Hand-over after the visit to a maker of relay and solenoid coils.

They wind on single-spindle machines, and each coil is then twisted, soldered and taped by hand. They want a twelve-spindle automatic coil winding machine that winds, twists the lead ends onto the terminals, and tapes, ready for the next machine in their line. Other shops will run the same machine alone. We expect to sell 40 a year.

**Coil.** Their bobbin is fixed: 60 mm long, 9.2 mm square bore, 53 mm between flanges, one terminal reaching 42 mm from the axis. Finished coils are 22 mm across. Wire is 0.1 to 0.35 mm enamelled copper at up to 4 N pull. Tape is 48 mm wide, on 76 mm cores, in rolls up to 140 mm across.

**Output.** At least 4,500 rpm. Twelve coils of 3,000 turns of 0.15 mm wire every 120 s, with one operator, who must be able to prepare the next twelve bobbins while the machine winds. No hand may reach anything that moves. Their safety officer will inspect to ISO 12100.

**Next machine.** It stands to the right and takes twelve coils at once, at 75 mm pitch, axes front to back and 1,070 mm above the floor, terminals all at one angle. The whole row must be clear of our guard.

**Site.** Indoors, with copper offcuts and enamel dust. Supply is 380 V three-phase, 50 Hz, 5 kW at most, and air at 0.4 to 0.6 MPa. The gangway leaves 1,100 mm of depth. The floor and their lifting gear set 500 kg.

**Cost.** Works cost should stay under 28,000 euros, or they will buy more single-spindle machines.

We build special machines to order. There is no money for moulds, casting patterns or dies at this number, and two fitters assemble each machine.

**Design reasoning**

**Twelve spindles that have to agree**

I start with the spindles, because the next machine fixes their pitch at 75 mm. The terminal reaches 42 mm from the axis, so two neighbours that turn freely need 84 mm and would collide. If all twelve turn in phase, each bobbin only has to clear a copy of itself. Its longest diagonal is about 64 mm, so 11 mm remains. The spindles must therefore be locked together.

Twelve servos could be synchronised electronically, but one fault would wreck a row of terminals, and the cost aim won't stand eleven more motors and drives. I use one 1.5 kW servo and a toothed belt. A 40-tooth pulley drives 24-tooth ones, so 3,000 rpm becomes 5,000. Twelve wires at 4 N on an 11 mm radius ask 0.53 N m; the motor gives 4.8 × 24/40 = 2.9 N m. Five idlers along the row press the belt round the inner pulleys, and a sixth tensions it.

Each shaft runs in two 6002 bearings in one ductile iron housing, 960 mm long. I cut it from continuously cast bar, which needs no pattern. Each pulley is a slip fit on a round seat. The fitter tensions the belt, turns all twelve arbors square to a straight edge, and only then clamps the pulleys with their locknuts. A key would fix the phase before the belt is on.

The arbor is a 9.1 mm square that passes right through the bobbin and drives it. One sprung ball takes up the play and a second latches the bobbin. I estimate 11 N to pull a coil off, against 4 to 8 N from the wire; this is still to be tested. Arbors are 42CrMo4, turned, with the square milled.

**Wire from below, tape from above**

The wire guides must travel along the winding, reach the posts on either side of it, rise, and tilt to lay leads. An overhead gantry is the obvious layout, but the taping unit needs the same space. I put the nozzle stage under the bed and bring two lifting rods up through openings. The price is that offcuts fall towards the stage, so a stainless pan and a scrap drawer catch them.

The front-to-back (X) and sideways (Y) axes have 120 and 130 mm of travel, on 20 mm rails and 10 mm lead ball screws. A 400 W servo gives 0.9 × 2π × 1.27/0.010 = 718 N, against 48 N of wire pull. For the lift, one motor with a brake turns two 5 mm lead screws through belts, and gives 1,436 N. Allowing 20 kg for the nozzle frame, it needs about 245 N. The tilt's worst load is 48 N on the 40 mm nozzle drop, 1.9 N m; a 3:1 belt gives 3.8.

The nozzle bar is 20 mm square aluminium. Over a single span of 1,000 mm, 48 N would bow it 5FL³/384EI = 0.67 mm, about two diameters of the thickest wire. I split it at a middle arm. The longer half spans 553 mm, carries 24 N and, even taken as hinged at the arm, bows only about 0.06 mm.

Beside each spindle, 24 mm to one side, a pin parks the wire; 24 mm to the other, a hooked twister turns the folded lead. One 100 W servo drives all twelve twisters. Their belt would barely touch pulleys in a straight row, so an idler in each gap wraps it about 120 degrees, seven teeth. Springs close the wire clamps and air opens them, so the wires stay held when air is lost.

**Taping on the same spindles**

Carrying each coil to a separate taping station means another set of grips. The spindles can already turn the coil, so the tape comes to them. Rolls of 140 mm don't fit a 75 mm pitch. Two offset rows put neighbours in a row 150 mm apart, and the closest upper and lower rolls 145 mm apart, which leaves 5 mm.

The head moves forward 171.5 mm and down 140 mm. Only end positions matter, so I use air cylinders, which are cheaper than servos. Two of 32 mm bore lift 643 N at 0.4 MPa; I estimate the head at 45 kg, or 441 N. Rod locks hold it when the air is dumped. For the cut, jacks raise it 20 mm and a common slide pushes twelve toothed blades through the tapes. Two more 32 mm cylinders give about 54 N a station, of which some 12 N goes into the sponge clamp.

**Loading while it winds**

If the operator loaded the arbors directly, the machine would stand idle. Instead, twelve nests wait on the operator's side of a closed polycarbonate shutter. The loader lifts 75 mm and travels 350 mm. Its 25 mm cylinder gives 196 N at 0.4 MPa, enough to draw twelve coils off at 11 N each. Shutter, loader and outfeed move only while two start buttons, over 1.2 m apart, are held.

A plain conveyor would take the coils out but lose their angle. I use a shuttle with square pegs on a toothed belt. It has two sets of pegs, half a pitch apart: one holds the new bobbins while the other receives the coils. The last coil must travel from x = -450 to beyond the guard's face at 755. The 1,230 mm stroke leaves 9 mm behind its flange. The beam runs 1,000 mm past the guard, so it gets its own leg. Where the winder works alone, the loader fetches the coils back and the operator lays them in the front tray.

**Frame, making and cabling**

The pedestal is welded from 60 mm square tube. Its pads are faced after welding, so only small areas need a large mill. On it lies a ground steel bed, 19 mm thick, which keeps spindles, taping stands and shutter in one plane. The guard is stock slot profile, 45 mm square and 35 mm on the front and side doors, sawn and screwed, with routed polycarbonate panes. Sheet covers are laser-cut, and most are folded. Most plates and brackets are milled aluminium, and rollers and shafts are turned. Nothing needs a mould or die. Servos, screws, guides, cylinders, tensioners and controls are bought.

The drives sit in a closed bay at the back of the pedestal, with a roof against offcuts. Each servo has a motor cable and an encoder cable, which run side by side, and the taping head's leads and tubes hang in conduits. Wires enter over a ledge at the back, from spools outside the guard, and two rear doors give access for threading.

The fitters weld and paint the pedestal, build the stage into it, then lower the bed with the housing feet, taping stands, shutter posts and spindle motor already screwed on. Spindle box, wire bar, electrics, nozzle frame and taping head follow, then loader, shutter, apron and outfeed. The guard, the beam's leg and the screen go up last.

**Check against the brief**

The model doesn't yet have the changes that I ask for below before release: it still has the heavier bed, sheet panels and pedestal, the 5 A supply, two open gaps in the guarding, and the light curtain instead of a locked cover at the nests.

- Speed: met, 5,000 rpm against 4,500.
- Twelve coils in 120 s: to be tested. Winding 3,000 turns takes 36 s, which leaves 84 s for everything else.
- Wire and pull: the drives meet 4 N on all twelve. The bought tensioners start at 30 gf, and 0.1 mm wire at that setting is to be tested.
- Bobbin and tape sizes: met, with a 9.1 mm arbor in the 9.2 mm bore, 50 mm blades between flanges 53 mm apart, and 5 mm between full rolls.
- Preparing bobbins during winding: room met, with twelve nests before the closed shutter; safety missed, as below.
- Next machine: 75 mm pitch, 1,070 mm height and angle met; the row clears the guard by 9 mm, which is little room for a grip beside the last coil. The buyer must say what their grip needs; more means a longer stroke and beam.
- Supply and power: 380 V three-phase is met if the buyer confirms a neutral; 5 kW is not yet shown. Motors total 3.6 kW; at 80% efficiency, with 120 W for controls, that is about 4.6 kW. The spindle motor's peak of 14.3 N m would be 4.5 kW at the shaft by 3,000 rpm, or 5.6 kW from the mains, so its drive is limited to 10 N m. That is 3.1 kW at the shaft and 3.9 kW from the mains, or about 4.6 kW with the X motor at its rated load and the controls. Both totals are within a tenth of 5 kW on a guessed 80%, so the drives' losses must be worked out before release.
- Air: to be tested at 0.4 MPa, for which the cylinders are sized. The wire clamps are tightest, with 241 N against an estimated 199 N of spring.
- Offcuts and dust: pan, drawer, bay roof and belt covers are there; how well they keep enamel dust out is to be tested.
- Depth: met by the machine alone. It is 1,095 mm of the 1,100 from the tray's trim to the rear stop button. A tray and arms 70 mm longer would make it 1,165 mm, and unscrewing that tray wouldn't be enough, as its welded arms would still leave 1,112 mm. The price is about a quarter of the tray. The wire spools on the floor behind don't fit in the 5 mm left, so the buyer must be asked for their place.
- Mass: missed, at an estimated 571 kg. The bed alone is 1,280 × 595 × 19 mm less a third for openings, about 76 kg, and its stiffness is needed. Before release, bed, sheet panels and pedestal must together lose at least 71 kg, and the weight of the new covers, with the bed as stiff as now, and the lighter metal will cost more. That leaves nothing for an error in the estimate, so the first machine is to be weighed.
- Safety: missed at the nests, over the shutter and at the coils' way out, and the rest is to be inspected. The light curtain looks over the nests, so with the shutter up only the two buttons guard that point, and they keep back the operator's hands but not a second person's. The curtain's two bars hang level, from 1,159 mm above the floor, as each beam must meet its own receiver. Before release, a cover must take the curtain's place, close the whole opening under the front doors and stay locked until loader, shutter and shuttle stand still. A curtain low enough for the nests would need stopping distance in front of them, and the depth is used up. During winding, a hand can reach up through the 63 mm gap behind the beam under the front doors and over the shutter; a fixed plate must close it. Where the winder stands alone, the coils' 140 × 92 mm opening also admits a hand and needs a cover. The fitters dress the edges of sawn profile ends, foot plates, box seams and the right panel by hand.
- Works cost: not costed; it must be, against 28,000 euros, before release. The single spindle motor, air for taping and loading, and stock profile serve it.

Two more weak spots: the 24 V supply carries 4.85 of its 5 A and must give way to a larger one, and whether about 42 N a blade parts every tape is to be tested.

design.py (build123d, millimetres) builds the pieces and their assembly, and ends with product, the parts list, where each made piece names the folder of its shop programs. Part 1 of 6:

FILE: design.py
"""Twelve-spindle automatic coil winding, twisting and taping machine.

x runs to the right from the middle of the spindle row, y back from the guard's front face, z up from the floor.
The nozzle axes keep the trade's names: X is front to back, Y left to right, Z upright.

One cycle:
1. While both start buttons are held, the shutter rises. The loader lifts the filled nests and leaves the bobbins on the shuttle's first set
   of pegs. With the shuttle half a pitch on, it brings the finished coils from the arbors to the second set. Then it takes the bobbins back,
   pushes them onto the arbors and comes home, and the shutter closes.
2. The shuttle carries all twelve coils out of the guard to the next machine of the line, whose loader draws them off, and comes back empty.
   Where the winder works alone, its own loader fetches them from the pegs on its way home, and the operator lays them in the tray.
3. The wires are pinched on the parking pins. The nozzles fold each lead through its twister's hook and wrap it on the terminal.
4. The spindles wind while X lays the wire: twelve wires at 4 N ask 0.5 of 2.9 N m. The ends are tied, parked and parted on the nippers.
   Meanwhile the nests are filled, in front of the closed shutter.
5. The taping head comes forward and sinks onto its stops. Its sponge rollers stick the tapes on, and the spindles wrap them clockwise.
   Two jacks raise it 20; the cutter slide clamps each tape on its anvil, cuts it and wipes the tail down. Vacuum keeps the new ends.
"""

import functools
import math
from collections import defaultdict
from contextlib import contextmanager

from build123d import *


# ---- Stations
STATIONS, PITCH = 12, 75
STATION_X = [PITCH * (i - (STATIONS - 1) / 2) for i in range(STATIONS)]

# ---- Guard
GUARD_X, GUARD_W, GUARD_D, GUARD_H, GUARD_CLEAR = -45, 1600, 940, 2090, 90
PROFILE, SLOT, LIP, DOOR_PROFILE = 45, 8.2, 3, 35
PANE, PANE_BITE = 5, 14
INNER_W, INNER_D = GUARD_W - 2 * PROFILE, GUARD_D - 2 * PROFILE
POST_DX, FRONT_Y, REAR_Y = (GUARD_W - PROFILE) / 2, PROFILE / 2, GUARD_D - PROFILE / 2
TOP_Z, LOW_Z = GUARD_H - PROFILE / 2, GUARD_CLEAR + PROFILE / 2
WAIST_Z, SILL_Z, REAR_RAIL_Z = 975, 1178, 1592
DOOR_FACE, ROOF_RAIL_Y, LOW_RAIL_Y = 260, 475, 357
DOOR_Y = DOOR_FACE + PROFILE / 2
DOOR_W, DOOR_H, DOOR_Z, DOOR_GAP, DOOR_SWING = 622, 836, 1204, 1.5, 105
HINGE_DX, HINGE_Z, HINGE_LEAF = DOOR_GAP + DOOR_W + 2, (1345, 1899), 8
JAMB_DX = HINGE_DX + 23
PULL_DX, PULL_Z, SIDE_DOOR_W = 78, 1615, 585
CURTAIN_L, CURTAIN_Z = 545, (1159, 1159)
SHIELD_T, SHIELD_Z, REAR_DOOR_Z, REAR_HINGE_Z = 8, (852, 1290), (1293, 1566), (1340, 1520)
SHUTTER_DX, SHUTTER_Y, SHUTTER_STROKE, SHUTTER_POST = 515, 418, 250, (46, 20, 332)
SCREEN_W, SCREEN_H, SCREEN_D, SCREEN_Z, SCREEN_TURN, SCREEN_SWING, SCREEN_HINGE_DZ = 265, 220, 60, 1447, 15, 158, (-67, 50)

# ---- Pedestal, bed and apron
TUBE, TUBE_WALL, SHEET = 60, 2.5, 1.5
PEDESTAL_X, PEDESTAL_W, PEDESTAL_FRONT, PEDESTAL_BACK = 20, 1200, 385, 980
PEDESTAL_Z, LINTEL_Z, PEDESTAL_TOP, RECESS_BACK = 165, 582, 850, 800
PEDESTAL_D, RECESS_W, LEG_DX = PEDESTAL_BACK - PEDESTAL_FRONT, PEDESTAL_W - 2 * TUBE, (PEDESTAL_W - TUBE) / 2
RECESS_FRONT, RECESS_Z = PEDESTAL_FRONT + TUBE, PEDESTAL_Z + TUBE - 2 * TUBE_WALL
RECESS_D, RECESS_H = RECESS_BACK - RECESS_FRONT, LINTEL_Z - RECESS_Z
PLATE, FOOT_PLATE, BED_T = 12, 16, 20
BED_Z, BED_GAP = PEDESTAL_TOP + BED_T, 1  # the ground bed lies on the four faced leg caps, clear of the tubes
APRON_W, APRON_TOP, APRON_FACE, APRON_H, APRON_CHIN, KNEE_Y, KNEE_DX = 1320, 860, 108, 129, 30, 215, 546
KNEE_WINDOW, KNEE_WAY = (220, 60, 20), (220, -68)  # cable way
DRAWER_W, DRAWER_D, DRAWER_H, DRAWER_Y, DRAWER_Z, DRAWER_TRAVEL = 1013, 330, 56, 440, 522, 250
DRAWER_SWITCH, DRAWER_SWITCH_X, DRAWER_SWITCH_HOLES = (36, 26, 13), -400, (-11, 11)
HANDLE_DX, HANDLE_SPAN = 315, 130
HANDLE_HOLES = [side * HANDLE_DX + end * HANDLE_SPAN / 2 for side in (-1, 1) for end in (-1, 1)]
TRAY_W, TRAY_FRONT, TRAY_BACK, TRAY_Z, TRAY_LOW, TRAY_HIGH, TRAY_CORNER = 1104, -90, 130, 920, 20, 40, 30
TRAY_STUBS, TRAY_ARM_T = [(-350, 95), (350, 95)], 8
BOX_W, BOX_H, BOX_FLOOR_Z = 90, 65, 901
RIGHT_BOX, RIGHT_BOX_D, LEFT_BOX, LEFT_BOX_D = (602, 55, 966), 250, (-617, 75, 958), 110
BUTTON_DY, STOP_DY, BOX_INLET = (-50, -10, 30), 85, (30, 14)

# ---- Spindles
SPINDLE_Z, SPINDLE_RPM = 1070, 5000
NOSE_Y, HOUSING_Y, HOUSING_D, HOUSING_W, HOUSING_UNDER, HOUSING_OVER = 580, 618, 80, 960, 30, 24
HOUSING_BACK, FOOT_T = HOUSING_Y + HOUSING_D, 30
BELT_PITCH, BELT_BACK, SPINDLE_TEETH, MOTOR_TEETH, IDLER_D = 5, 2, 24, 40, 28  # HTD 5M
SPINDLE_TURN = 360 * SPINDLE_TEETH / MOTOR_TEETH  # degrees of the motor for one turn of the spindles
MAIN_MOTOR, TENSION_IDLER = (470, 780), (385, 995)  # x, z
IDLER_X, JOCKEY_THROW = [2 * PITCH * k for k in range(-2, 3)], 3
BOBBIN_L, BOBBIN_BORE, COIL_D, WINDING = 60, 9.2, 22, (4, 57)
ARBOR, ARBOR_CORNER, ARBOR_L, ARBOR_COLLAR, ARBOR_LEAD, PLUNGER_Z = 9.1, 1.5, 67, 10, 3, 22
LATCH_Z = ARBOR_COLLAR + BOBBIN_L + 1

# ---- Parking pins, nippers and twisters
WIRE_BAR_Y, WIRE_BAR_Z, WIRE_BAR_T = 574, 992, 20
PARK_DX, PARK_Y, TWIST_DX, TWIST_Y, TWIST_TEETH = 24, 588, -24, 602, 22
TWIST_MOTOR_X, TWIST_MOTOR_Y, TWIST_JOCKEY = 428, 650, (-432, 649)
SNUB_Y = TWIST_Y + 0.4  # brings the stock belt's length within the jockey's throw
CLAMP_CYLINDERS, SHORT_STROKE = [(x + PARK_DX, 635) for x in STATION_X[1::3]], 10

# ---- Nozzle stage, under the bed
X_RANGE, Y_RANGE, Z_RANGE, TILT_RANGE = (-110, 10), (-65, 65), (-30, 50), (-120, 0)
OVERRUN = 5  # from a limit switch to its buffer; 200 mm/s stops in 4
XY_LEAD, Z_LEAD, SCREW_HEIGHT, BRACKET_L, NUT_NEAREST = 10, 5, 32, 62, 100
SENSOR_H, SENSOR_GAP, SENSOR_ASIDE = 8, 1, 20  # the flat sensors look up at the nut blocks, beside each screw
GUIDE_H, GUIDE_L, RAIL_HOLES, RISER = 30, 78, 60, 20  # size 20 profile rail
BASE_Z = LINTEL_Z + TUBE + PLATE
X_PLATE_Z = BASE_Z + PLATE + RISER + GUIDE_H
Y_PLATE_Z = X_PLATE_Z + PLATE + GUIDE_H
DECK_Z = Y_PLATE_Z + PLATE
X_RAIL_DX, X_BLOCKS, X_PLATE_Y, X_PLATE_D = 210, (765, 905), 723, 244
Y_RAIL_DY, Y_BLOCKS, Y_SCREW = 47, (-170, 170), (-260, 770)
COLUMN_DX, COLUMN_Y, COLUMN_H, Z_MOTOR_X, CUP_Z, STOP_RING_T = 249.5, 895, 310, -90, 852, 5
LIFT_ROLLER, LINK_ROLLER, ROLLER_D, TAKE_UP = (-170, 5), (100, 13), 26, 12  # belt tensioners on slots
BAR_Y, BAR_Z, BAR, ARM_T = 604, 1135, 20, 15
LEFT_ARM, RIGHT_ARM = -529, 471  # inner faces; the tilt pulley stays beside the spindle box over the whole of Y
NOZZLE_DX, NOZZLE_BEHIND, NOZZLE_DROP, NOZZLE_TOP = PARK_DX, 5, 40, 12  # from the tilt axis; turned level, the tip comes down to z 1100
NOZZLE_Y, MIDDLE_ARM = BAR_Y + NOZZLE_BEHIND, NOZZLE_DX
TILT_MOTOR_Y, TILT_TEETH, TILT_ROLLER = COLUMN_Y + 33, (18, 54), (214, 13)
TILT_PIN_R, TILT_FLAT = 22, -60  # the stop pin, and the turn of the pulley's set screw from upright
TILT_SENSOR_Z, TILT_FLAG, TILT_FLAG_OUT = 19, (12, 31), 10.5  # from the axis: at full tilt the flag stands 1.5 over the home sensor

# ---- Taping head
HEAD_X, HEAD_Y, HEAD_W, ROD_DX, ROD_Y = -38, 743, 978, 507, 778
LIFT, CUT_RISE, JACK_DX = 140, 20, -52  # raised, the head clears the wires over the whole of Z
STAND_DX, STAND_BACK, LIFT_CYLINDER_DX = 101, PEDESTAL_BACK - ROD_Y, 48  # from the guide rod; the tilt belt passes the guide blocks over the whole of Y
STAND_T, STAND_TOP = 20, 1203
CARRIAGE_Z, CARRIAGE_BLOCKS = STAND_TOP + GUIDE_H, (ROD_Y - 40, ROD_Y + 40)
BUSH_BLOCK_Z, BUSH_BLOCK_H, BUSHING_L, LUG_RISE = (1430, 1550), 74, 59, 20
HEAD_Z, HEAD_TOP, BUSH_SCREWS = 1300, BUSH_BLOCK_Z[1] + BUSH_BLOCK_H / 2, (-37, -71)
REEL_D, REEL_Z, REEL_DX, REEL_STUD_R, TAPE_CORE, TAPE_W, TAPE_ROLL_D = 120, (1530, 1662), (-50, -35), 30, 76, 48, 140
HUB_Z = (7, 7 + TAPE_W + 2)
TAPE_Y = HEAD_Y - sum(HUB_Z) / 2
APPROACH = TAPE_Y - (NOSE_Y - ARBOR_COLLAR - sum(WINDING) / 2)  # brings the tape over the middle of the winding
REEL_TURNS = (75, 45, 45, 80, 80, 80, 85, -50, -30, 85, -65, -25)
ROLLERS = [("Small roller", -50, 1437), ("Large roller", -50, 1381), ("Large roller", -30, 1328)]
UPPER_ROLLER = (-43, 1575)  # leads an upper reel's tape down between two lower rolls
COIL_Z = SPINDLE_Z + LIFT  # the level of the raised head that comes down to the spindles' axes
NOSE_ROLLER, PRESS_D, PRESS_L, PRESS_SQUEEZE = (-2, 66), 16, 40, 1  # from the coil's axis, as are the next two lines
APPLICATOR_X, APPLICATOR_D, ANVIL_X, BLADE_Z, VACUUM_WAY, PLATE_EDGE = (8, 26), 66, 12.5, -5, (30.5, 86), 51
CUT_STROKE, BLADE_TIP, HOLDER_DX, HOLDER_W, HOLDER_ARM = 30, -15, -35, 8, (33, 49)
BLADE_TEETH, TOOTH_DEPTH, BLADE_BEVEL, CUTTER_BORE, CUTTER_ROD = 16, 1.5, 20, 32, 12
WINDOW_DX, WINDOW_Z, WINDOW_W, WINDOW_H = -13, 1386, 44, 68
SLIDE_T, SLIDE_PIN_Z, SLIDE_EAR_Z, SLIDE_EAR_H = 3, 1270, 1328, 40
SLIDE_PINS, SLIDE_EARS = [x + 45 for x in STATION_X[1::4]], [x + 24 for x in STATION_X[2::7]]
TENSIONER_Z, EYE_DX, EYE_Z = 1645, -40, 1763
LEDGE_Z, LEDGE_LIP, INLET_DX, INLET_Y, INLET_Z = 1270, 899, -10, 915, 1281  # the wires come in over a ledge under the rear doors

# ---- Loader and outfeed
LOADER_Y, LOADER_STROKE, LOADER_LIFT, LOADER_RAIL_DX, TABLE_Z = 180, 350, 75, 215, 890
NEST_BAR_Z, NEST_BAR_T, NEST_BAR_W, NEST_W, NEST_END = 944, 15, 966, 40, 15
PEG_STOP, MID_STOP = 110, 240  # of the loader: at the outfeed pegs, and clear of pegs and arbors
RODLESS_H, SLIDER_L, END_CAP = 42, 60, 10
DAMPER_X, DAMPER_Y, DAMPER_OUT, DOG, DOG_STROKE = 36, 152, 24, (14, 20, 46), 20
BEAM_Y, BEAM_Z, BEAM_H, BEAM_LEFT, BEAM_POSTS = 207, 1064, 42, -610, (-540, 555)
BEAM_RIGHT, BEAM_LEG = 1755, 1560  # the beam runs on in front of the next machine of the line
BEAM_SCREWS, BEAM_SCREW_Z, BEAM_SLOT = [278 * k for k in range(-2, 7)], 7, 6
OUTFEED_STROKE, OUTFEED_BLOCKS, OUTFEED_DRIVE, OUTFEED_IDLER_X, OUTFEED_RATIO = 1230, (-150, 150), (-652, 228.5), 1705, 10
OUTFEED_RANGE = (-2 * OVERRUN, OUTFEED_STROKE + 2 * OVERRUN)
PEG, PEG_COLLAR, PEG_L, PEG_BALL = 8.8, 12, 38, 36

# ---- Electrical panel, behind the recess
PANEL_Y, PANEL_Z, PANEL_W, PANEL_H = RECESS_BACK + 12, 400, 1000, 330
DRIVE_Z, DRIVE_X, MAIN_DRIVE_X = 390, [-440 + 50 * k for k in range(6)], 420
DIN_X, DIN_Z, DIN_L = 110, 440, 500
PANEL_UNITS = {"Axis drive": (42, 160, 135), "Spindle drive": (85, 160, 150), "Mains filter": (120, 58, 60), "Braking resistor": (165, 40, 35),
               "Breaker": (72, 85, 75), "Contactor": (45, 85, 95), "Power supply": (40, 120, 115), "Safety relay": (45, 100, 115),
               "Controller": (170, 100, 90), "Terminal row": (90, 60, 50)}  # width, height, depth
MAINS_PLUG, APRON_WAY, ROOF_WAY = (500, 830, 32), (-625, 300), (698, 60)
BAY_WAYS, BAY_WAY, SWITCH_X, SWITCH_Y = (-480, 520), (70, 104, 12), 510, 962  # cable entries beside the units; isolator and rear stop

# ---- Screws: ISO 4762, ISO 7380, ISO 4026. Set screws, studs, spindle locknuts and all screws on moving pieces go in with medium thread-locker.
COARSE = {3: 0.5, 4: 0.7, 5: 0.8, 6: 1, 8: 1.25, 10: 1.5, 12: 1.75, 16: 2}
CLEARANCE = {3: 3.4, 4: 4.5, 5: 5.5, 6: 6.6, 8: 9, 10: 11, 12: 13.5}
COUNTERBORE = {3: 6.5, 4: 8, 5: 10, 6: 11, 8: 13.5, 10: 17.5, 12: 20}
CAP_HEAD = {3: (5.5, 2.5), 4: (7, 3), 5: (8.5, 4), 6: (10, 5), 8: (13, 6), 10: (16, 8), 12: (18, 10)}  # across, key
BUTTON_HEAD = {3: (5.7, 2), 4: (7.6, 2.5), 5: (9.5, 3), 6: (10.5, 4)}

TIGHT = 0.015  # bearing seats are bored N7

# ---- Servo faces: flange, pilot, bolt circle, shaft, shaft length
SERVO_100, SERVO_400, SERVO_1500 = (40, 30, 46, 8, 25), (60, 50, 70, 14, 30), (130, 110, 145, 22, 50)
SERVOS = {"Spindle servo": (SERVO_1500, 170), "Axis servo": (SERVO_400, 110), "Brake servo": (SERVO_400, 150), "Twist servo": (SERVO_100, 76)}  # face, length

ALUMINIUM, EXTRUDED, STEEL, SHEET_STEEL = "aluminium 6061-T6", "aluminium 6063-T6", "mild steel S235", "steel DC01"
STAINLESS, TURNING_STAINLESS, ALLOY_STEEL, SHAFTING = "stainless steel 304", "stainless steel 303", "alloy steel 42CrMo4", "hardened shaft steel"
ANODISED, PAINT, BLACK, BRIGHT = "aluminium", "#cfd1c6 paint", "black plastic", "stainless steel"
UP, DOWN, LEFT, RIGHT, FRONT, BACK = (0, 0, 1), (0, 0, -1), (-1, 0, 0), (1, 0, 0), (0, -1, 0), (0, 1, 0)
ADD, CUT, SIDES = Mode.ADD, Mode.SUBTRACT, (-1, 1)


# ======== Features ========


def outline(points, plane=Plane.XY):
    """A closed sketch through (u, v), or (u, v, corner radius)."""
    with BuildSketch(plane) as sketch:
        Polygon(*[p[:2] for p in points], align=None)
        for u, v, radius in (p for p in points if len(p) == 3):
            fillet(sketch.vertices().sort_by_distance((u, v, 0))[0], radius)
    return sketch.sketch


def prism(points, height, plane=Plane.XY, mode=ADD):
    extrude(outline(points, plane), height, dir=plane.z_dir, mode=mode)


def turned(points, mode=ADD):
    """Revolves (diameter, z) about z."""
    revolve(outline([(d / 2, z) for d, z in points], Plane.XZ), Axis.Z, mode=mode)


def ring(outside, bore, z0, z1, edge=0.0):
    """A ring about z, its four edges chamfered by edge."""
    if not edge:
        return turned([(bore, z0), (outside, z0), (outside, z1), (bore, z1)])
    wide, narrow = outside - 2 * edge, bore + 2 * edge
    turned([(bore, z0 + edge), (narrow, z0), (wide, z0), (outside, z0 + edge), (outside, z1 - edge), (wide, z1), (narrow, z1), (bore, z1 - edge)])


def span(size):
    return size if isinstance(size, tuple) else (-size / 2, size / 2)


def block(x, y, z, radius=0.0, mode=ADD):
    """A block; each size is (from, to), or a length about the origin. radius rounds its edges along z."""
    (x0, x1), (y0, y1), (z0, z1) = (sorted(span(size)) for size in (x, y, z))
    with BuildSketch(Plane.XY.offset(z0)) as sketch:
        with Locations(((x0 + x1) / 2, (y0 + y1) / 2)):
            RectangleRounded(x1 - x0, y1 - y0, radius) if radius else Rectangle(x1 - x0, y1 - y0)
    extrude(sketch.sketch, z1 - z0, mode=mode)


def rounds(diameter, z, spots=((0, 0),), mode=ADD, plane=Plane.XY):
    z0, z1 = span(z)
    with BuildSketch(plane.offset(z0)) as sketch:
        with Locations(*spots):
            Circle(diameter / 2)
    extrude(sketch.sketch, z1 - z0, dir=plane.z_dir, mode=mode)


def bores(diameter, z, spots=((0, 0),), plane=Plane.XY):
    rounds(diameter, z, spots, CUT, plane)


def seats(diameter, mouth, floor, spots=((0, 0),)):
    """Fitting bores along z, with a lead-in of 0.5 at the mouth."""
    lead = math.copysign(0.5, floor - mouth)
    with BuildPart(mode=Mode.PRIVATE) as cutter:
        turned([(0, mouth), (diameter + 1, mouth), (diameter, mouth + lead), (diameter, floor), (0, floor)])
    with Locations(*spots):
        add(cutter.part, mode=CUT)


def sockets(diameter, depth, mouths, way):
    """Blind reamed holes, which end in the drill's point."""
    with BuildPart(mode=Mode.PRIVATE) as cutter:
        turned([(0, 0), (diameter, 0), (diameter, depth), (0, depth + 0.3 * diameter)])
    add([Plane(mouth, z_dir=way) * cutter.part for mouth in mouths], mode=CUT)


def windows(width, height, radius, z, spots):
    z0, z1 = span(z)
    with BuildSketch(Plane.XY.offset(z0)) as sketch:
        with Locations(*spots):
            if 2 * radius < min(width, height):
                RectangleRounded(width, height, radius)
            else:
                SlotOverall(max(width, height), min(width, height), rotation=90 * (height > width))
    extrude(sketch.sketch, z1 - z0, mode=CUT)


def hexagon(flats, z, mode=ADD):
    with BuildSketch(Plane.XY.offset(z[0])) as sketch:
        RegularPolygon(flats / 2, 6, major_radius=False)
    extrude(sketch.sketch, z[1] - z[0], mode=mode)


def folded(points, thickness, z):
    """Sheet folded about z. points follow one face, the metal lies to their left, and each inside radius is one thickness."""
    ways = [(Vector(b) - Vector(a)).normalized() for a, b in zip(points, points[1:])]
    near, far = [], []
    for point, before, after in zip(points, ways[:1] + ways, ways + ways[-1:]):
        across = Vector(UP).cross(before + after) * (thickness / (1 + before.dot(after)))
        turn = before.cross(after).Z
        radii = [(), ()] if abs(turn) < 1e-6 else [(2 * thickness,), (thickness,)][:: 1 if turn > 0 else -1]
        near.append((*point, *radii[0]))
        far.append((point[0] + across.X, point[1] + across.Y, *radii[1]))
    z0, z1 = span(z)
    prism(near + far[::-1], z1 - z0, Plane.XY.offset(z0))


def pan(corners, heights, thickness, open_sides=()):
    """A sheet floor on z = 0 with walls folded up. corners run anticlockwise round the outside, with the wall's height at each."""
    count, bend = len(corners), 2 * thickness
    ways = [(Vector(corners[(k + 1) % count]) - Vector(corners[k])).normalized() for k in range(count)]
    setback = [0 if k in open_sides else bend for k in range(count)]
    floor = [Vector(corners[k]) + (ways[k] * setback[k - 1] - ways[k - 1] * setback[k]) / ways[k - 1].cross(ways[k]).Z for k in range(count)]
    prism([(p.X, p.Y) for p in floor], thickness)
    closing = [(thickness - 0.3) * (abs(ways[k - 1].dot(ways[k])) < 0.1 and setback[k - 1] == setback[k]) for k in range(count)]
    for k in set(range(count)) - set(open_sides):
        after, out = (k + 1) % count, ways[k].cross(Vector(UP))
        length = (floor[after] - floor[k]).length
        edge = Plane(floor[k], x_dir=ways[k], z_dir=out)
        revolve(outline([(0, 0), (length, 0), (length, thickness), (0, thickness)], edge), Axis(floor[k] + Vector(0, 0, bend), -ways[k]), 90)
        start, end = -closing[k], length + closing[after]
        prism([(start, bend), (end, bend), (end, heights[after]), (start, heights[k])], thickness, edge.offset(thickness))


def oblong(width, depth):
    return [(-width / 2, -depth / 2), (width / 2, -depth / 2), (width / 2, depth / 2), (-width / 2, depth / 2)]


def grid(xs, ys, *z):
    return [(x, y, *z) for x in xs for y in ys]


def bolt_circle(diameter, *z, angles=(45, 135, 225, 315)):
    return [(diameter / 2 * math.cos(math.radians(a)), diameter / 2 * math.sin(math.radians(a)), *z) for a in angles]


def tip_radius(teeth):
    return teeth * BELT_PITCH / (2 * math.pi) - 0.6


def toothed_rim(teeth, z):
    """The rim of an HTD 5M pulley."""
    with BuildSketch(Plane.XY.offset(z[0])) as sketch:
        Circle(tip_radius(teeth))
        with PolarLocations(tip_radius(teeth) + 1.8, teeth):
            SlotOverall(8, 3.3, mode=CUT)
    extrude(sketch.sketch, z[1] - z[0])


def tangents(wheels):
    """The straight runs from each wheel (x, y, radius) to the next; one that is passed clockwise has a negative radius."""
    runs = []
    for (*a, ra), (*b, rb) in zip(wheels, wheels[1:]):
        heading = math.atan2(b[1] - a[1], b[0] - a[0]) + math.asin((ra - rb) / math.dist(a, b))
        right = Vector(math.sin(heading), -math.cos(heading))
        runs.append((Vector(a) + right * ra, Vector(b) + right * rb))
    return runs


def belt(wheels, width):
    """A toothed belt, anticlockwise round wheels (x, y, radius); a wheel outside the loop has a negative radius."""
    with BuildPart() as part:
        with BuildSketch():
            for outer in (True, False):
                runs = tangents([(x, y, r + BELT_BACK * (outer - (r < 0))) for x, y, r in wheels + wheels[:1]])
                with BuildLine():
                    for (start, end), (onward, _) in zip(runs, runs[1:] + runs[:1]):
                        Line(start, end)
                        TangentArc(end, onward, tangent=end - start)
                make_face(mode=ADD if outer else CUT)
        extrude(amount=width)
    return part.part


# ======== The list of pieces, and their screw holes ========

PIECES = {}
PLAIN_HOLES, TAPPED_HOLES = defaultdict(set), defaultdict(set)  # by piece; the layout enters them with each screw


def thread(diameter, z0, z1, pitch=None, male=True):
    return {"male": male, "d": diameter, "pitch": pitch or COARSE[diameter], "from": [0, 0, z0], "to": [0, 0, z1]}


def screw_holes(name, blank):
    """The hole series of the layout's screws: clearance holes, counterbores, and tapped holes, which go through if little would be left."""
    cutters = [Solid.make_cylinder(d / 2, depth, Plane(start, z_dir=way)) for start, way, d, depth in sorted(PLAIN_HOLES[name])]
    for start, way, d, pitch, tip in sorted(TAPPED_HOLES[name]):
        seat, core = Plane(start, z_dir=way), round(d - pitch, 1)
        flanks = [Axis(seat.from_local_coords(spot), way) for spot in bolt_circle(d - 0.1, 0, angles=(0, 90, 180, 270))]
        crossings = [sorted({round((p - seat.origin).dot(seat.z_dir), 3) for p, _ in blank.find_intersection_points(a)}) for a in flanks]
        walls = [wall for depths in crossings if len(wall := [t for t in depths if t > -0.01][:2]) == 2]
        mouth, far = min(wall[0] for wall in walls), max(wall[1] for wall in walls)
        end = mouth + math.ceil(tip - mouth + 1.5 * pitch)
        drilled = end + (0.1 if "bought" in PIECES[name] else math.ceil(2 * pitch))
        through = far < drilled + 0.3 * core + 1
        end = far if through else end
        ends = [[round(v, 2) for v in seat.origin + seat.z_dir * t] for t in (mouth, end)]
        if any(sorted(ends) == sorted([t["from"], t["to"]]) for t in PIECES[name].get("threads", [])):
            continue
        with BuildPart(mode=Mode.PRIVATE) as cutter:
            floor = [(d, end + 0.2), (0, end + 0.2)] if through else [(d, end), (core, end), (core, drilled), (0, drilled + 0.3 * core)]
            turned([(0, mouth - 0.2), (d, mouth - 0.2), *floor])
        cutters.append(seat.location * cutter.part.solid())
        PIECES[name].setdefault("threads", []).append({"male": False, "d": d, "pitch": pitch, "from": ends[0], "to": ends[1]})
    add(cutters, mode=CUT)


def listed(entry):
    def enter(model):
        folder = model.__name__.removeprefix("make_")
        name = folder.replace("_", " ").capitalize()
        PIECES[name] = entry if "bought" in entry else {"folder": folder, **entry}

        @functools.cache
        @functools.wraps(model)
        def make():
            blank = model()
            with BuildPart() as part:
                add(blank)
                if PLAIN_HOLES[name] or TAPPED_HOLES[name]:
                    screw_holes(name, blank)
            return part.part

        return make

    return enter


def made(material, finish, **words):
    return listed({"material": material, "finish": finish, **words})


def bought(what, finish=None, grams=None, material=None, **words):
    return listed({key: value for key, value in dict(bought=what, finish=finish, grams=grams, material=material, **words).items() if value})


def plain(x, y, z, radius=0.0):
    """A plate, bar or block that has nothing but its screw holes."""
    with BuildPart() as part:
        block(x, y, z, radius)
    return part.part


def profiled(points, thickness):
    with BuildPart() as part:
        prism(points, thickness)
    return part.part


def revolved(points):
    with BuildPart() as part:
        turned(points)
    return part.part


def sleeve(outside, bore, z0, z1, edge=0.0):
    with BuildPart() as part:
        ring(outside, bore, z0, z1, edge)
    return part.part


# ======== Standard parts ========


def shank(d, length):
    return [(0, -length), (0.8 * d, -length), (d, 0.1 * d - length), (d, 0)]


def make_cap_screw(d, length):
    head, key = CAP_HEAD[d]
    with BuildPart() as part:
        turned([*shank(d, length), (head, 0), (head, 0.9 * d), (head - 0.2 * d, d), (0, d)])
        hexagon(key, (0.45 * d, d), CUT)
    return part.part


def make_button_screw(d, length):
    head, key = BUTTON_HEAD[d]
    with BuildPart() as part:
        turned([*shank(d, length), (head, 0), (0.9 * head, 0.22 * d), (0.85 * d, 0.55 * d), (0, 0.55 * d)])
        hexagon(key, (0.2 * d, d), CUT)
    return part.part


def make_set_screw(d, length):
    with BuildPart() as part:
        turned([*shank(d, length), (0, 0)])
        hexagon(d / 2, (-0.4 * length, 0), CUT)
    return part.part


def shoulder_screw(length, d=6.5):
    with BuildPart() as part:
        turned([*shank(5, 9), (d, 0), (d, length), (10, length), (10, length + 4.5), (0, length + 4.5)])
        hexagon(3, (length + 2, length + 5), CUT)
    return part.part


def nut(d, flats, height):
    with BuildPart() as part:
        hexagon(flats, (0, height))
        bores(d, (0, height))
    return part.part


def locking_nut(bore, flats, height, top):
    with BuildPart() as part:
        hexagon(flats, (0, height))
        turned([(0, height), (0.94 * flats, height), (0.8 * flats, top), (0, top)])
        bores(bore, (0, top))
    return part.part


@bought("ISO7040 M10")
def make_rod_nut():
    return locking_nut(10, 16, 8.4, 11.4)


@bought("ISO10511 M4")
def make_small_nut():
    return locking_nut(3.3, 7, 3.2, 5)


@bought("ISO4032 M16")
def make_foot_nut():
    return nut(16, 24, 14.8)


@bought("ISO4035 M14x1")
def make_spindle_locknut():
    return nut(14, 21, 7)


@bought("self-locking knurled nut M8 with nylon patch", "zinc steel", 55, STEEL, threads=[thread(8, 0, 18.4, male=False)])
def make_thumb_nut():
    return revolved([(8, 0), (16, 0), (16, 10.4), (32, 10.4), (32, 18.4), (8, 18.4)])


@bought("ISO7089 M8")
def make_reel_washer():
    return sleeve(16, 8.4, 0, 1.6)


@bought("CLINCH M5")
def make_clinch_nut():
    return revolved([(4.2, -0.9), (6.4, -0.9), (6.4, 0), (8.7, 0), (8.7, 2), (4.2, 2)])


@bought("CLINCH M4")
def make_small_clinch_nut():
    return revolved([(3.3, -0.9), (5.4, -0.9), (5.4, 0), (7.9, 0), (7.9, 2), (3.3, 2)])


@bought("flush blind rivet nut M5 for a hole of 7", "zinc steel", 2, STEEL)
def make_rivet_nut():
    return sleeve(7, 4.2, -11, 0)


def o_ring(bore, cord):
    with BuildPart() as part:
        Torus((bore + cord) / 2, cord / 2)
    return part.part


@bought("ORING 5.5x2")
def make_clamp_ring():
    return o_ring(5.5, 2)


CORE_GROOVE = 71.4


@bought("ORING 71x2.5")
def make_core_ring():
    return o_ring(CORE_GROOVE, 2.5)


PLUNGER = "press-in spring ball plunger 4 x 5, 6 N, travel 0.8"


def plunger(ball_out):
    with BuildPart() as part:
        turned([(0, -5), (3.4, -5), (4.03, -4.5), (4.03, 0), (0, 0)])
        with Locations((0, 0, ball_out - 1.5)):
            Sphere(1.5)
    return part.part


@bought(PLUNGER, BRIGHT, 0.4, STAINLESS)
def make_ball_plunger():
    return plunger(0.08)


@bought(PLUNGER, BRIGHT, 0.4, STAINLESS)
def make_latch_plunger():
    return plunger(0.44)


@bought(PLUNGER, BRIGHT, 0.4, STAINLESS)
def make_peg_plunger():
    return plunger(0.2)


@bought("ISO2338 8x24")
def make_dowel():
    return revolved([(0, 0), (6.4, 0), (8, 0.8), (8, 23.2), (6.4, 24), (0, 24)])


@bought("hammer nut M5 for slot 8", "zinc steel", 4, STEEL)
def make_slot_nut():
    return plain(7.8, 16, (-4.5, 0), 2)


@bought("hammer nut M5 for slot 6", "zinc steel", 2, STEEL)
def make_door_slot_nut():
    return plain(6.2, 12, (-4, 0), 1.5)


@bought("BEARING 6002")
def make_spindle_bearing_inner():
    return sleeve(20.4, 15, 0, 9)


@bought("BEARING 6002")
def make_spindle_bearing_outer():
    return sleeve(32, 20.5, 0, 9)


@bought("BEARING 686")
def make_twister_bearing_inner():
    return sleeve(8.2, 6, 0, 5)


@bought("BEARING 686")
def make_twister_bearing_outer():
    return sleeve(13, 8.3, 0, 5)


@bought("BEARING 6801")
def make_tilt_bearing_inner():
    return sleeve(14.9, 12, 0, 5)


@bought("BEARING 6801")
def make_tilt_bearing_outer():
    return sleeve(21, 15, 0, 5)


def flanged_wheel(z0, z1):
    """(diameter, z) of an idler's wheel, z0 to z1 between its flanges."""
    rim = IDLER_D + 5
    return [(rim, z0 - 1), (rim, z0), (IDLER_D, z0), (IDLER_D, z1), (rim, z1), (rim, z1 + 1), (0, z1 + 1)]


@bought("flanged belt idler 28 x 16 on two sealed ball bearings, with M8 stud", "steel", 90, STEEL, threads=[thread(8, 0, -12)])
def make_idler():
    with BuildPart() as part:
        turned([*shank(8, 12), (8, 11.5), *flanged_wheel(12.5, 28.5)])
        hexagon(13, (0, 10.5))
        hexagon(5, (25, 29.5), CUT)
    return part.part


@bought("flanged belt idler 28 x 10, sealed, on an eccentric hub with a throw of 3", "steel", 70, STEEL)
def make_jockey():  # turned by its hexagon to tension the belt, and clamped by its screw
    with BuildPart() as part:
        turned([(0, 0), (18, 0), (18, 10.5), *flanged_wheel(11.5, 21.5)])
        hexagon(19, (0, 9.5))
    return part.part


@bought("flanged belt idler 28 x 10, sealed, with M6 stud", "steel", 45, STEEL, threads=[thread(6, 0, -9)])
def make_snub_idler():
    with BuildPart() as part:
        turned([*shank(6, 9), (6, 10.5), *flanged_wheel(11.5, 21.5)])
        hexagon(13, (0, 9.5))
        hexagon(4, (19, 22.5), CUT)
    return part.part


def tension_roller(hub):
    return revolved([(0, 0), (16, 0), (16, hub), (ROLLER_D, hub), (ROLLER_D, hub + 11), (0, hub + 11)])


@bought("belt tension roller 26 x 11, sealed, on a short hub tapped M6", "steel", 35, STEEL)
def make_short_tension_roller():
    return tension_roller(2.5)


@bought("belt tension roller 26 x 11, sealed, on a long hub tapped M6", "steel", 55, STEEL)
def make_long_tension_roller():
    return tension_roller(15.5)


def stock_pulley(teeth, bore):
    with BuildPart() as part:
        toothed_rim(teeth, (1, 11))
        for z in ((0, 1), (11, 12)):
            rounds(round(2 * tip_radius(teeth) + 5), z)
        seats(bore, 0, 12)
    return part.part


@bought("timing pulley HTD 5M, 24 teeth, two flanges, bore 10", ANODISED, 28, ALUMINIUM)
def make_screw_pulley():
    return stock_pulley(SPINDLE_TEETH, 10)


@bought("timing pulley HTD 5M, 24 teeth, two flanges, bore 14", ANODISED, 26, ALUMINIUM)
def make_drive_pulley():
    return stock_pulley(SPINDLE_TEETH, 14)


@bought("timing pulley HTD 5M, 18 teeth, two flanges, bore 14", ANODISED, 13, ALUMINIUM)
def make_tilt_pinion():
    return stock_pulley(TILT_TEETH[0], 14)


@bought("polyurethane buffer 16 x 24 with M6 stud", "black rubber", 12, STEEL, threads=[thread(6, 0, -9)])
def make_buffer():
    return revolved([*shank(6, 9), (16, 0), (16, 23), (14, 24), (0, 24)])


END_BUFFER, STOP_BLOCK = 8, 14


@bought("polyurethane buffer 16 x 8 with M6 stud", "black rubber", 7, STEEL, threads=[thread(6, 0, -9)])
def make_end_buffer():
    return revolved([*shank(6, 9), (16, 0), (16, END_BUFFER), (0, END_BUFFER)])


# ======== Motors, screws, guides and cylinders: catalogue outlines ========

SPINDLE_SERVO = "AC servo motor 220 V 1.5 kW, 4.8 N m, 3000 rpm, 17-bit encoder"
AXIS_SERVO = "AC servo motor 220 V 400 W, 1.27 N m, 3000 rpm, 17-bit encoder"
BRAKE_SERVO = "AC servo motor 220 V 400 W, 1.27 N m, 3000 rpm, 17-bit encoder, spring-applied brake"
TWIST_SERVO = "AC servo motor 220 V 100 W, 0.32 N m, 3000 rpm, 17-bit encoder"


def servo_case(face, length):
    flange, pilot, circle, shaft, _ = face
    half, flat, lip = flange / 2, circle / math.sqrt(8) - 0.06 * flange - 2, round(flange / 7.5)
    with BuildPart() as part:
        block(flange, flange, (-lip, 0), flange / 20)
        rounds(pilot - 0.04, (0, 2.5))
        block(flange, 2 * flat, (25 - length, -lip))
        block(2 * flat, flange, (25 - length, -lip))
        rounds(0.92 * flange, (-length, -lip))  # stator, and the encoder's cap behind it
        block(16, (0, half + 10), (30 - length, 46 - length))  # power plug
        block(14, (0, half + 10), (5 - length, 19 - length))  # encoder plug
        bores(shaft + 0.1, (-lip - 4, 3))
        bores(half + 1, (29.9 - length, -lip - 3.9))
    return part.part


def servo_rotor(face, length):
    flange, _, _, shaft, out = face
    lip = round(flange / 7.5)
    with BuildPart() as part:
        turned([(0, 30 - length), (flange / 2, 30 - length), (flange / 2, -lip - 4), (shaft, -lip - 4), (shaft, out - 0.5), (shaft - 1, out), (0, out)])
        block(shaft, (shaft / 2 - 0.5, shaft), (6, out), mode=CUT)
    return part.part


@bought(SPINDLE_SERVO, "black paint", 5200, ALUMINIUM)
def make_spindle_servo():
    return servo_case(*SERVOS["Spindle servo"])


@bought(SPINDLE_SERVO, "steel", 2200, STEEL)
def make_spindle_servo_rotor():
    return servo_rotor(*SERVOS["Spindle servo"])


@bought(AXIS_SERVO, "black paint", 950, ALUMINIUM)
def make_axis_servo():
    return servo_case(*SERVOS["Axis servo"])


@bought(AXIS_SERVO, "steel", 350, STEEL)
def make_axis_servo_rotor():
    return servo_rotor(*SERVOS["Axis servo"])


@bought(BRAKE_SERVO, "black paint", 1350, ALUMINIUM)
def make_brake_servo():
    return servo_case(*SERVOS["Brake servo"])


@bought(BRAKE_SERVO, "steel", 450, STEEL)
def make_brake_servo_rotor():
    return servo_rotor(*SERVOS["Brake servo"])


@bought(TWIST_SERVO, "black paint", 380, ALUMINIUM)
def make_twist_servo():
    return servo_case(*SERVOS["Twist servo"])


@bought(TWIST_SERVO, "steel", 100, STEEL)
def make_twist_servo_rotor():
    return servo_rotor(*SERVOS["Twist servo"])


GEARBOX = "planetary gearbox size 60, 10:1"


@bought(GEARBOX, "#a08c55 paint", 650, STEEL)
def make_gearbox():
    return revolved([(14.1, 3), (39.96, 3), (39.96, 0), (62, 0), (62, -76), (30.1, -76), (30.1, -19.9), (14.1, -19.9)])


@bought(GEARBOX, "black paint", 200, ALUMINIUM)
def make_gearbox_adapter():
    with BuildPart() as part:
        block(66, 66, (-109, -76), 4)
        bores(30.1, (-109, -76))
        bores(SERVO_400[1], (-109, -105))
        bores(8, (-33, 0), [(0, -92)], Plane.XZ)
    return part.part


@bought(GEARBOX, "steel", 100, STEEL)
def make_gearbox_input():
    return revolved([(14, -103), (30, -103), (30, -50.5), (0, -50.5), (0, -78), (14, -78)])


@bought(GEARBOX, "steel", 200, STEEL)
def make_gearbox_output():
    with BuildPart() as part:
        turned([(0, -50), (30, -50), (30, -20), (14, -20), (14, 28.5), (13, 29), (0, 29)])
        block(14, (6.5, 8), (6, 29), mode=CUT)
    return part.part


@bought("disc coupling 30 x 35, bores 14 and 10", ANODISED, 60, ALUMINIUM)
def make_coupling():
    return revolved([(14, 0), (30, 0), (30, 14), (24, 14), (24, 21), (30, 21), (30, 35), (10, 35), (10, 18), (14, 18)])


SUPPORT = "flanged screw support FK12 with paired angular-contact bearings and locknut"
SUPPORT_D, SUPPORT_L = 36, 17  # its pilot


@bought(SUPPORT, "blackened steel", 200, STEEL)
def make_screw_support():
    pilot = SUPPORT_D - 0.02
    return revolved([(22.1, 0), (pilot, 0), (pilot, SUPPORT_L), (54, SUPPORT_L), (54, 27), (22.1, 27), (22.1, 22), (19.1, 22), (19.1, 4), (22.1, 4)])


@bought(SUPPORT, "steel", 50, STEEL, threads=[thread(12, -11, 0, 1, male=False)])
def make_screw_support_inner():
    return revolved([(12, -11), (22, -11), (22, 3.95), (19, 3.95), (19, 22.05), (22, 22.05), (22, 29), (12, 29)])


def ball_screw(stub, length):
    with BuildPart() as part:
        turned([(0, -stub), (9, -stub), (10, 0.5 - stub), (10, -12), (12, -12), (12, 29), (16, 29), (16, 28 + length), (14, 29 + length), (0, 29 + length)])
        block(10, (4.5, 6), (-stub, -13), mode=CUT)
    return part.part


def ball_nut(length):
    with BuildPart() as part:
        turned([(16.1, 0), (48, 0), (48, 10), (27.96, 10), (27.96, length), (16.1, length)])
        for side in SIDES:
            block(48, (20 * side, 25 * side), (0, 10), mode=CUT)
    return part.part


@bought("ball screw 16 x 10 with flanged nut", "steel", 350, STEEL, threads=[thread(12, 2, -12, 1)])
def make_slide_screw():
    return ball_screw(27, 200)


@bought("ball screw 16 x 10 with flanged nut", "steel", 220, STEEL)
def make_slide_nut():
    return ball_nut(56)


@bought("ball screw 16 x 5 with flanged nut", "steel", 270, STEEL, threads=[thread(12, 2, -12, 1)])
def make_lift_screw():
    return ball_screw(40, 146)


@bought("ball screw 16 x 5 with flanged nut", "steel", 190, STEEL)
def make_lift_nut():
    return ball_nut(50)


GUIDE = "linear ball guide size 20: profile rail and blocks with wipers"
RAIL_SECTION = [(-10, 0), (10, 0), (10, 7), (8, 9), (8, 12), (10, 14), (10, 17.5), (-10, 17.5), (-10, 14), (-8, 12), (-8, 9), (-10, 7)]


def rail_length(blocks, travel):
    return max(blocks) - min(blocks) + GUIDE_L + travel[1] - travel[0]


def guide_rail(blocks, travel):
    length = rail_length(blocks, travel)
    with BuildPart() as part:
        prism(RAIL_SECTION, length, Plane.YZ.offset(-length / 2))
    return part.part


@bought(GUIDE, "steel", 300, STEEL)
def make_guide_block():
    with BuildPart() as part:
        block(50, 44, (4.6, GUIDE_H))
        block(GUIDE_L, 42, (4.6, GUIDE_H - 1))
        prism([(u + math.copysign(0.05, u), v + 0.5 * (v > 17)) for u, v in RAIL_SECTION], GUIDE_L, Plane.YZ.offset(-GUIDE_L / 2), CUT)
    return part.part


@bought(GUIDE, "steel", 750, STEEL)
def make_x_rail():
    return guide_rail(X_BLOCKS, X_RANGE)


@bought(GUIDE, "steel", 1210, STEEL)
def make_y_rail():
    return guide_rail(Y_BLOCKS, Y_RANGE)


@bought(GUIDE, "steel", 730, STEEL)
def make_approach_rail():
    return guide_rail(CARRIAGE_BLOCKS, (-APPROACH, 0))


@bought(GUIDE, "steel", 950, STEEL)
def make_loader_rail():
    return guide_rail([LOADER_Y], (0, LOADER_STROKE))


@bought(GUIDE, "steel", 3600, STEEL)
def make_outfeed_rail():
    return guide_rail(OUTFEED_BLOCKS, OUTFEED_RANGE)


@bought("flanged linear ball bushing LMF30LUU", "steel", 720, STEEL)
def make_column_bushing():
    return revolved([(30.04, -113), (44.98, -113), (44.98, 0), (74, 0), (74, 10), (30.04, 10)])


@bought("linear ball bushing LM25UU", "steel", 220, STEEL)
def make_head_bushing():
    return sleeve(39.99, 25.04, -BUSHING_L, 0, 0.5)


def cylinder_bore(bore, rod, piston_top, stroke, mouth):
    """The room for a piston 10 thick whose top rises to piston_top, and the gland for its rod."""
    bores(bore, (piston_top - 10 - stroke, piston_top))
    bores(rod + 0.1, (piston_top, mouth))


SHORT_CYLINDER, STOP_CYLINDER, CUTTER_CYLINDER, JACK = (f"free-mount air cylinder {bore} x {stroke} with reed switches"
                                                       for bore, stroke in ((16, SHORT_STROKE), (16, DOG_STROKE), (CUTTER_BORE, CUT_STROKE), (32, CUT_RISE)))
ROD_OUT = 21


def small_barrel(stroke, bore=16, rod=8):
    with BuildPart() as part:
        block(bore + 18, bore + 10, (-32 - stroke, 0), 2)
        cylinder_bore(bore, rod, -14, stroke, 0)
    return part.part


def small_piston(stroke, bore=16, rod=8, end=((0, ROD_OUT),)):
    top = -14 - stroke
    return revolved([(0, top - 10), (bore - 0.1, top - 10), (bore - 0.1, top), (rod, top), (rod, ROD_OUT), *end])


@bought(SHORT_CYLINDER, ANODISED, 75, ALUMINIUM)
def make_short_cylinder():
    return small_barrel(SHORT_STROKE)


@bought(SHORT_CYLINDER, "chrome", 20, STEEL)
def make_short_piston():
    return small_piston(SHORT_STROKE)


@bought(STOP_CYLINDER, ANODISED, 90, ALUMINIUM)
def make_stop_cylinder():
    return small_barrel(DOG_STROKE)


@bought(STOP_CYLINDER, "chrome", 26, STEEL, threads=[thread(6, ROD_OUT, ROD_OUT + 10)])
def make_stop_piston():
    return small_piston(DOG_STROKE, end=((6, ROD_OUT), (6, ROD_OUT + 10), (0, ROD_OUT + 10)))


@bought(CUTTER_CYLINDER, ANODISED, 260, ALUMINIUM)
def make_cutter_cylinder():
    return small_barrel(CUT_STROKE, CUTTER_BORE, CUTTER_ROD)


@bought(CUTTER_CYLINDER, "chrome", 90, STEEL)
def make_cutter_piston():
    return small_piston(CUT_STROKE, CUTTER_BORE, CUTTER_ROD)


JACK_Z, HEAD_JACKS = BUSH_BLOCK_Z[0] + BUSH_BLOCK_H / 2 + 1, ("left head jack", "right head jack")


@bought(JACK, ANODISED, 200, ALUMINIUM)
def make_jack_cylinder():
    with BuildPart() as part:
        block(50, 46, (-24 - CUT_RISE, 0), 2)
        cylinder_bore(32, 12, -9, CUT_RISE, 0)
    return part.part


@bought(JACK, "chrome", 120, STEEL)
def make_jack_piston():  # with the head down, its long rod stands on the carriage
    top, end = -9 - CUT_RISE, JACK_Z - LIFT - CARRIAGE_Z - PLATE
    return revolved([(0, top - 10), (31.9, top - 10), (31.9, top), (12, top), (12, end - 0.5), (11, end), (0, end)])


LIFT_CYLINDER, LIFT_BARREL = f"air cylinder 32 x {LIFT} with rod lock, flow controls and reed switches", LIFT + 70


@bought(LIFT_CYLINDER, ANODISED, 840, ALUMINIUM)
def make_lift_cylinder():
    with BuildPart() as part:
        block(41, 41, (0, LIFT_BARREL), 8)
        for cap in ((0, 24), (LIFT + 35, LIFT_BARREL)):
            block(45, 45, cap, 3)
        cylinder_bore(32, 12, LIFT + 35, LIFT, LIFT_BARREL)
    return part.part


LIFT_ROD_END = HEAD_TOP + LUG_RISE - CARRIAGE_Z - PLATE


@bought(LIFT_CYLINDER, "chrome", 260, STEEL, threads=[thread(10, LIFT_ROD_END + 4, LIFT_ROD_END + 24)])
def make_lift_piston():
    top, end = LIFT + 35, LIFT_ROD_END
    return revolved([(0, top - 10), (31.9, top - 10), (31.9, top), (12, top), (12, end - 8), (17, end - 8), (17, end), (10, end), (10, end + 24), (0, end + 24)])


RODLESS = "rodless air cylinder, bore 25, with shock absorbers and reed switches"


def rodless_barrel(stroke):
    inner = (stroke + SLIDER_L) / 2
    with BuildPart() as part:
        block(2 * inner, 46, (0, 6))
        rounds(26, 2 * inner, [(0, 23)], plane=Plane.YZ)
        for side in SIDES:
            block((side * inner, side * (inner + END_CAP)), 46, (0, 38))
    return part.part


@bought(RODLESS, ANODISED, 570, ALUMINIUM)
def make_approach_cylinder():
    return rodless_barrel(APPROACH)


@bought(RODLESS, ANODISED, 880, ALUMINIUM)
def make_loader_cylinder():
    return rodless_barrel(LOADER_STROKE)


@bought(RODLESS, ANODISED, 710, ALUMINIUM)
def make_shutter_cylinder():
    return rodless_barrel(SHUTTER_STROKE)


@bought(RODLESS, ANODISED, 260, ALUMINIUM)
def make_cylinder_slider():
    with BuildPart() as part:
        block(SLIDER_L, 46, (6.1, RODLESS_H))
        bores(26.1, SLIDER_L, [(0, 23)], Plane.YZ)
    return part.part

GUIDED_CYLINDER, GUIDED_RODS = "guided air cylinder 50 x 75 with ball bushings, rod lock, stroke adjuster and reed switches", [(-55, 0), (55, 0)]
GUIDED_HOLES, GUIDED_DOWEL_Z = (-34, 34), -85


@bought(GUIDED_CYLINDER, ANODISED, 2600, ALUMINIUM)
def make_guided_cylinder():
    with BuildPart() as part:
        block(148, 64, (-132, -13), 3)
        cylinder_bore(50, 20, -35, LOADER_LIFT, -13)
        bores(25.06, (-132, -13), GUIDED_RODS)
        sockets(8.02, 13, [(GUIDED_HOLES[0], -32, GUIDED_DOWEL_Z)], BACK)
        with BuildSketch(Plane.XZ.offset(32)) as slot:  # one dowel places the cylinder; the other clocks it in a slot
            with Locations((GUIDED_HOLES[1], GUIDED_DOWEL_Z)):
                SlotOverall(10, 8.02)
        extrude(slot.sketch, -13, mode=CUT)
    return part.part


@bought(GUIDED_CYLINDER, "chrome", 1900, STEEL)
def make_guided_piston():
    with BuildPart() as part:
        block(146, 62, (-12, 0), 3)
        turned([(0, -120), (49.9, -120), (49.9, -110), (20, -110), (20, -12), (0, -12)])
        rounds(25, (-150, -12), GUIDED_RODS)
    return part.part


# ======== Controls, sensors and air ========


def panel_unit(name):
    """A unit with a mounting lug above and below, and a row of plugs down its face."""
    width, height, depth = PANEL_UNITS[name]
    with BuildPart() as part:
        block(width, height, (0, depth - 10), 2)
        block(width, height + 28, (0, 3), 2)
        for k in (-1, 0, 1):
            block(0.4 * width, (height * (0.3 * k - 0.11), height * (0.3 * k + 0.11)), (depth - 10, depth))
    return part.part


def din_unit(name):
    """A unit that clips on a top-hat rail to EN 60715, 35 x 7.5."""
    width, height, depth = PANEL_UNITS[name]
    with BuildPart() as part:
        block(width, height, (2, 0.7 * depth))
        block(width, 0.55 * height, (2, depth))
        block(width, 35, (6.5, 7.5), mode=CUT)
        block(width, 33.8, (2, 6.5), mode=CUT)
    return part.part


@bought("servo drive 220 V 400 W with safe torque off", "dark grey plastic", 900, "ABS")
def make_axis_drive():
    return panel_unit("Axis drive")


@bought("servo drive 220 V 1.5 kW with safe torque off", "dark grey plastic", 2000, "ABS")
def make_spindle_drive():
    return panel_unit("Spindle drive")


@bought("three-phase mains filter 380 V 16 A", "zinc steel", 900, STEEL)
def make_mains_filter():
    return panel_unit("Mains filter")


@bought("braking resistor 50 ohm 200 W", ANODISED, 450, ALUMINIUM)
def make_braking_resistor():
    return panel_unit("Braking resistor")


@bought("circuit breaker 3P+N 380 V 16 A, DIN clip", "white plastic", 450, "PA6")
def make_breaker():
    return din_unit("Breaker")


@bought("contactor 380 V 18 A, coil 24 V, DIN clip", "dark grey plastic", 480, "PA6")
def make_contactor():
    return din_unit("Contactor")


@bought("power supply 220 V to 24 V 120 W with fuse and current limit, DIN clip", ANODISED, 600, "PA6")
def make_power_supply():
    return din_unit("Power supply")


@bought("configurable safety relay 24 V: 20 inputs, two-hand control type IIIC, four two-channel outputs with delay, DIN clip", "yellow plastic", 200, "PA6")
def make_safety_relay():
    return din_unit("Safety relay")


@bought("motion PLC 24 V, 8 axes, 48 inputs, 24 outputs, DIN clip", "dark grey plastic", 750, "PA6")
def make_controller():
    return din_unit("Controller")


@bought("terminal block row 380 V 24 A with earth terminals, DIN clip", "grey plastic", 350, "PA6")
def make_terminal_row():
    return din_unit("Terminal row")


@bought("rotary isolator switch 380 V 25 A", "red plastic", 220, "PA6")
def make_isolator():
    with BuildPart() as part:
        block(64, 64, (0, 6), 4)
        rounds(40, (-50, 18))
        block(10, 46, (18, 32), 2)
    return part.part


@bought("filter fan 24 V 4 W, 120 x 25", BLACK, 180, "PA6")
def make_fan():
    with BuildPart() as part:
        block(120, 120, (0, 25), 6)
        turned([(44, 0), (114, 0), (114, 25), (44, 25)], CUT)
        with PolarLocations(39, 7):
            with Locations((0, 0, 12)):
                Box(40, 22, 1.5, rotation=(40, 0, 0))
    return part.part


@bought("conduit gland M25 with snap-in collar", BLACK, 25, "PA6")
def make_gland():
    with BuildPart() as part:
        turned([(0, -7), (24.6, -7), (26.2, -SHEET), (25, -SHEET), (25, 0), (28, 0), (28, 32), (25, 38), (0, 38)])
        hexagon(30, (0, 8))
        bores(21, (-7, 38))
    return part.part


@bought("cable gland M20 with strain relief for 7 to 13", BLACK, 12, "PA6", threads=[thread(20, 0, -9, 1.5)])
def make_mains_gland():
    with BuildPart() as part:
        turned([(0, -9), (20, -9), (20, 0), (23, 0), (23, 22), (17, 28), (0, 28)])
        hexagon(24, (0, 6))
        bores(12, (-9, 28))
    return part.part


@bought("gland locknut M20 x 1.5", BLACK, 3, "PA6", threads=[thread(20, 0, 6, 1.5, male=False)])
def make_gland_nut():
    return nut(20, 26, 6)


def cable_bush(hole, length):
    return revolved([(hole - 3, 1.5), (hole + 4, 1.5), (hole + 4, 0), (hole, 0), (hole, 1 - length), (hole - 1, -length), (hole - 3, -length)])


@bought("ribbed push-in grommet 56 x 22", "black rubber", 8, "rubber EPDM")
def make_bed_grommet():
    return cable_bush(56, 22)


@bought("ribbed push-in grommet 22 x 48", "black rubber", 6, "rubber EPDM")
def make_box_grommet():
    return cable_bush(22, 48)


@bought("adhesive grommet strip, 530 long", "black rubber", 14, "rubber EPDM")
def make_knee_grommet():
    width, height, radius = KNEE_WINDOW
    with BuildPart() as part:
        block(width, height, (-1.5, 6.5), radius)
        block(width - 3, height - 3, (-1.5, 6.5), radius - 1.5, CUT)
    return part.part


@bought("P-clip for conduit 22", "zinc steel", 10, STEEL)
def make_conduit_clip():
    with BuildPart() as part:
        rounds(25, 12, [(0, 12.5)], plane=Plane.XZ)
        block((-4, 24), 12, (0, 1.2))
        bores(22.4, 12, [(0, 12.5)], Plane.XZ)
    return part.part


def grommet(hole):
    return revolved([(hole - 3, 1.5), (hole + 4, 1.5), (hole + 4, 0), (hole, 0), (hole, -SHEET), (hole + 1.2, -SHEET), (hole - 1, -4), (hole - 3, -4)])


@bought("open grommet for a hole of 22", "black rubber", 1, "rubber EPDM")
def make_large_grommet():
    return grommet(22)


@bought("open grommet for a hole of 9", "black rubber", 0.4, "rubber EPDM")
def make_small_grommet():
    return grommet(9)


@bought("earth ring terminal for M4 and M5", "brass", 2, "copper")
def make_earth_lug():
    with BuildPart() as part:
        block(10, (-5, 12), (0, 1), 3)
        block(5, (10, 22), (0, 5))
    return part.part


@bought("mains plug IEC 60309, 3P+N+E 380 V 16 A", "red plastic", 190, "PA6")
def make_mains_plug():
    return revolved([(0, 0), (26, 0), (34, 25), (56, 45), (64, 90), (64, 100), (56, 100), (56, 136), (50, 136), (50, 102), (0, 102)])


SENSING, SENSOR_SINK = 15, 3  # from a proximity sensor's screw to the sensing spot in its top face; depth of that screw's counterbore


@bought("inductive proximity sensor 24 V, flat, range 4", "orange plastic", 15, "PA6")
def make_proximity_sensor():
    return plain((-8, 20), 10, (0, SENSOR_H), 1)


@bought("inductive proximity sensor 24 V, M8 x 1, flush, range 2", "orange plastic", 15, "brass C360", threads=[thread(8, 22, 0, 1)])
def make_barrel_sensor():
    with BuildPart() as part:
        rounds(8, (0, 40))
        hexagon(10, (30, 34))
    return part.part


@bought("diffuse photoelectric sensor 24 V", "white plastic", 60, "PA6")
def make_tape_sensor():
    return plain(28, (-62, 10), (0, 20), 2)


@bought("valve manifold: seven 5/2, two 5/3 and four 3/2 solenoid valves, 24 V 1 W each, a double pilot check block, and an ejector with vacuum switch",
        "light grey plastic", 1100, ALUMINIUM)
def make_valve_manifold():
    with BuildPart() as part:
        block(170, 60, (0, 25))
        with Locations((0, 0, 42)):
            with GridLocations(10, 0, 14, 1):
                Box(9.5, 90, 34)
    return part.part


@bought("air service unit G1/4: shut-off valve, filter-regulator 0.4 to 0.6 MPa, gauge and pressure switch", "light grey plastic", 650, ALUMINIUM)
def make_air_unit():
    with BuildPart() as part:
        block(110, 40, (0, 4))
        block(80, 40, (4, 50), 3)
        rounds(36, (-55, 100), [(10, 28)], plane=Plane.XZ)  # knob and bowl
        rounds(38, (50, 64), [(10, 0)])  # gauge
        bores(13.2, (-40, -28), [(0, 28)], Plane.YZ)  # inlet, G1/4
    return part.part


TENSIONER = "magnetic wire tensioner 30 to 800 gf with take-up rod, ceramic eye and wire-break contact"


@bought(TENSIONER, "#d9d9e2 paint", 810, ALUMINIUM)
def make_tensioner():
    with BuildPart() as part:
        block((-24, 26), 90, (0, 80), 4)
        rounds(44, (26, 34), [(-12, 50)], plane=Plane.YZ)  # brake wheel
        rounds(18, (26, 34), [(28, 18)], plane=Plane.YZ)  # felt clamp
        rounds(30, (-34, -24), [(-12, 50)], plane=Plane.YZ)  # setting dial
        block(12, (-42, -38), (80, 91))  # outlet guide
        bores(4, (38, 42), [(0, 85)], Plane.XZ)
        rounds(3, (TENSIONER_Z - EYE_Z - 2, -45), [(-7, 75)], plane=Plane.XZ)
        rounds(3, (-7, 5), [(EYE_Z - TENSIONER_Z - 0.5, 75.2)], plane=Plane.YZ)
    return part.part


@bought(TENSIONER, "#e8a8cc plastic", 10, "glass")
def make_tensioner_eye():
    return revolved([(3, -5), (14, -5), (20, -2), (16, 0), (20, 2), (14, 5), (3, 5)])


@bought("flanged ceramic wire bush 8 x 8", "#e8a8cc plastic", 1.5, "glass")
def make_inlet_bush():
    return revolved([(5, -SHIELD_T), (7.9, -SHIELD_T), (7.9, 0), (12, 0), (11, 2), (6, 2), (3, 0), (3, 2 - SHIELD_T)])


def push_button(head, height):
    """For a panel hole of 22.3 to IEC 60947-5-1."""
    return revolved([(0, -40), (21, -40), (21, -6), (23.2, -SHEET), (22, -SHEET), (22, 0), (29, 0), (29, height - 12 if head > 29 else 7),
                     (head, height - 12 if head > 29 else 7), (head, height - 2), (head - 6, height), (0, height)])
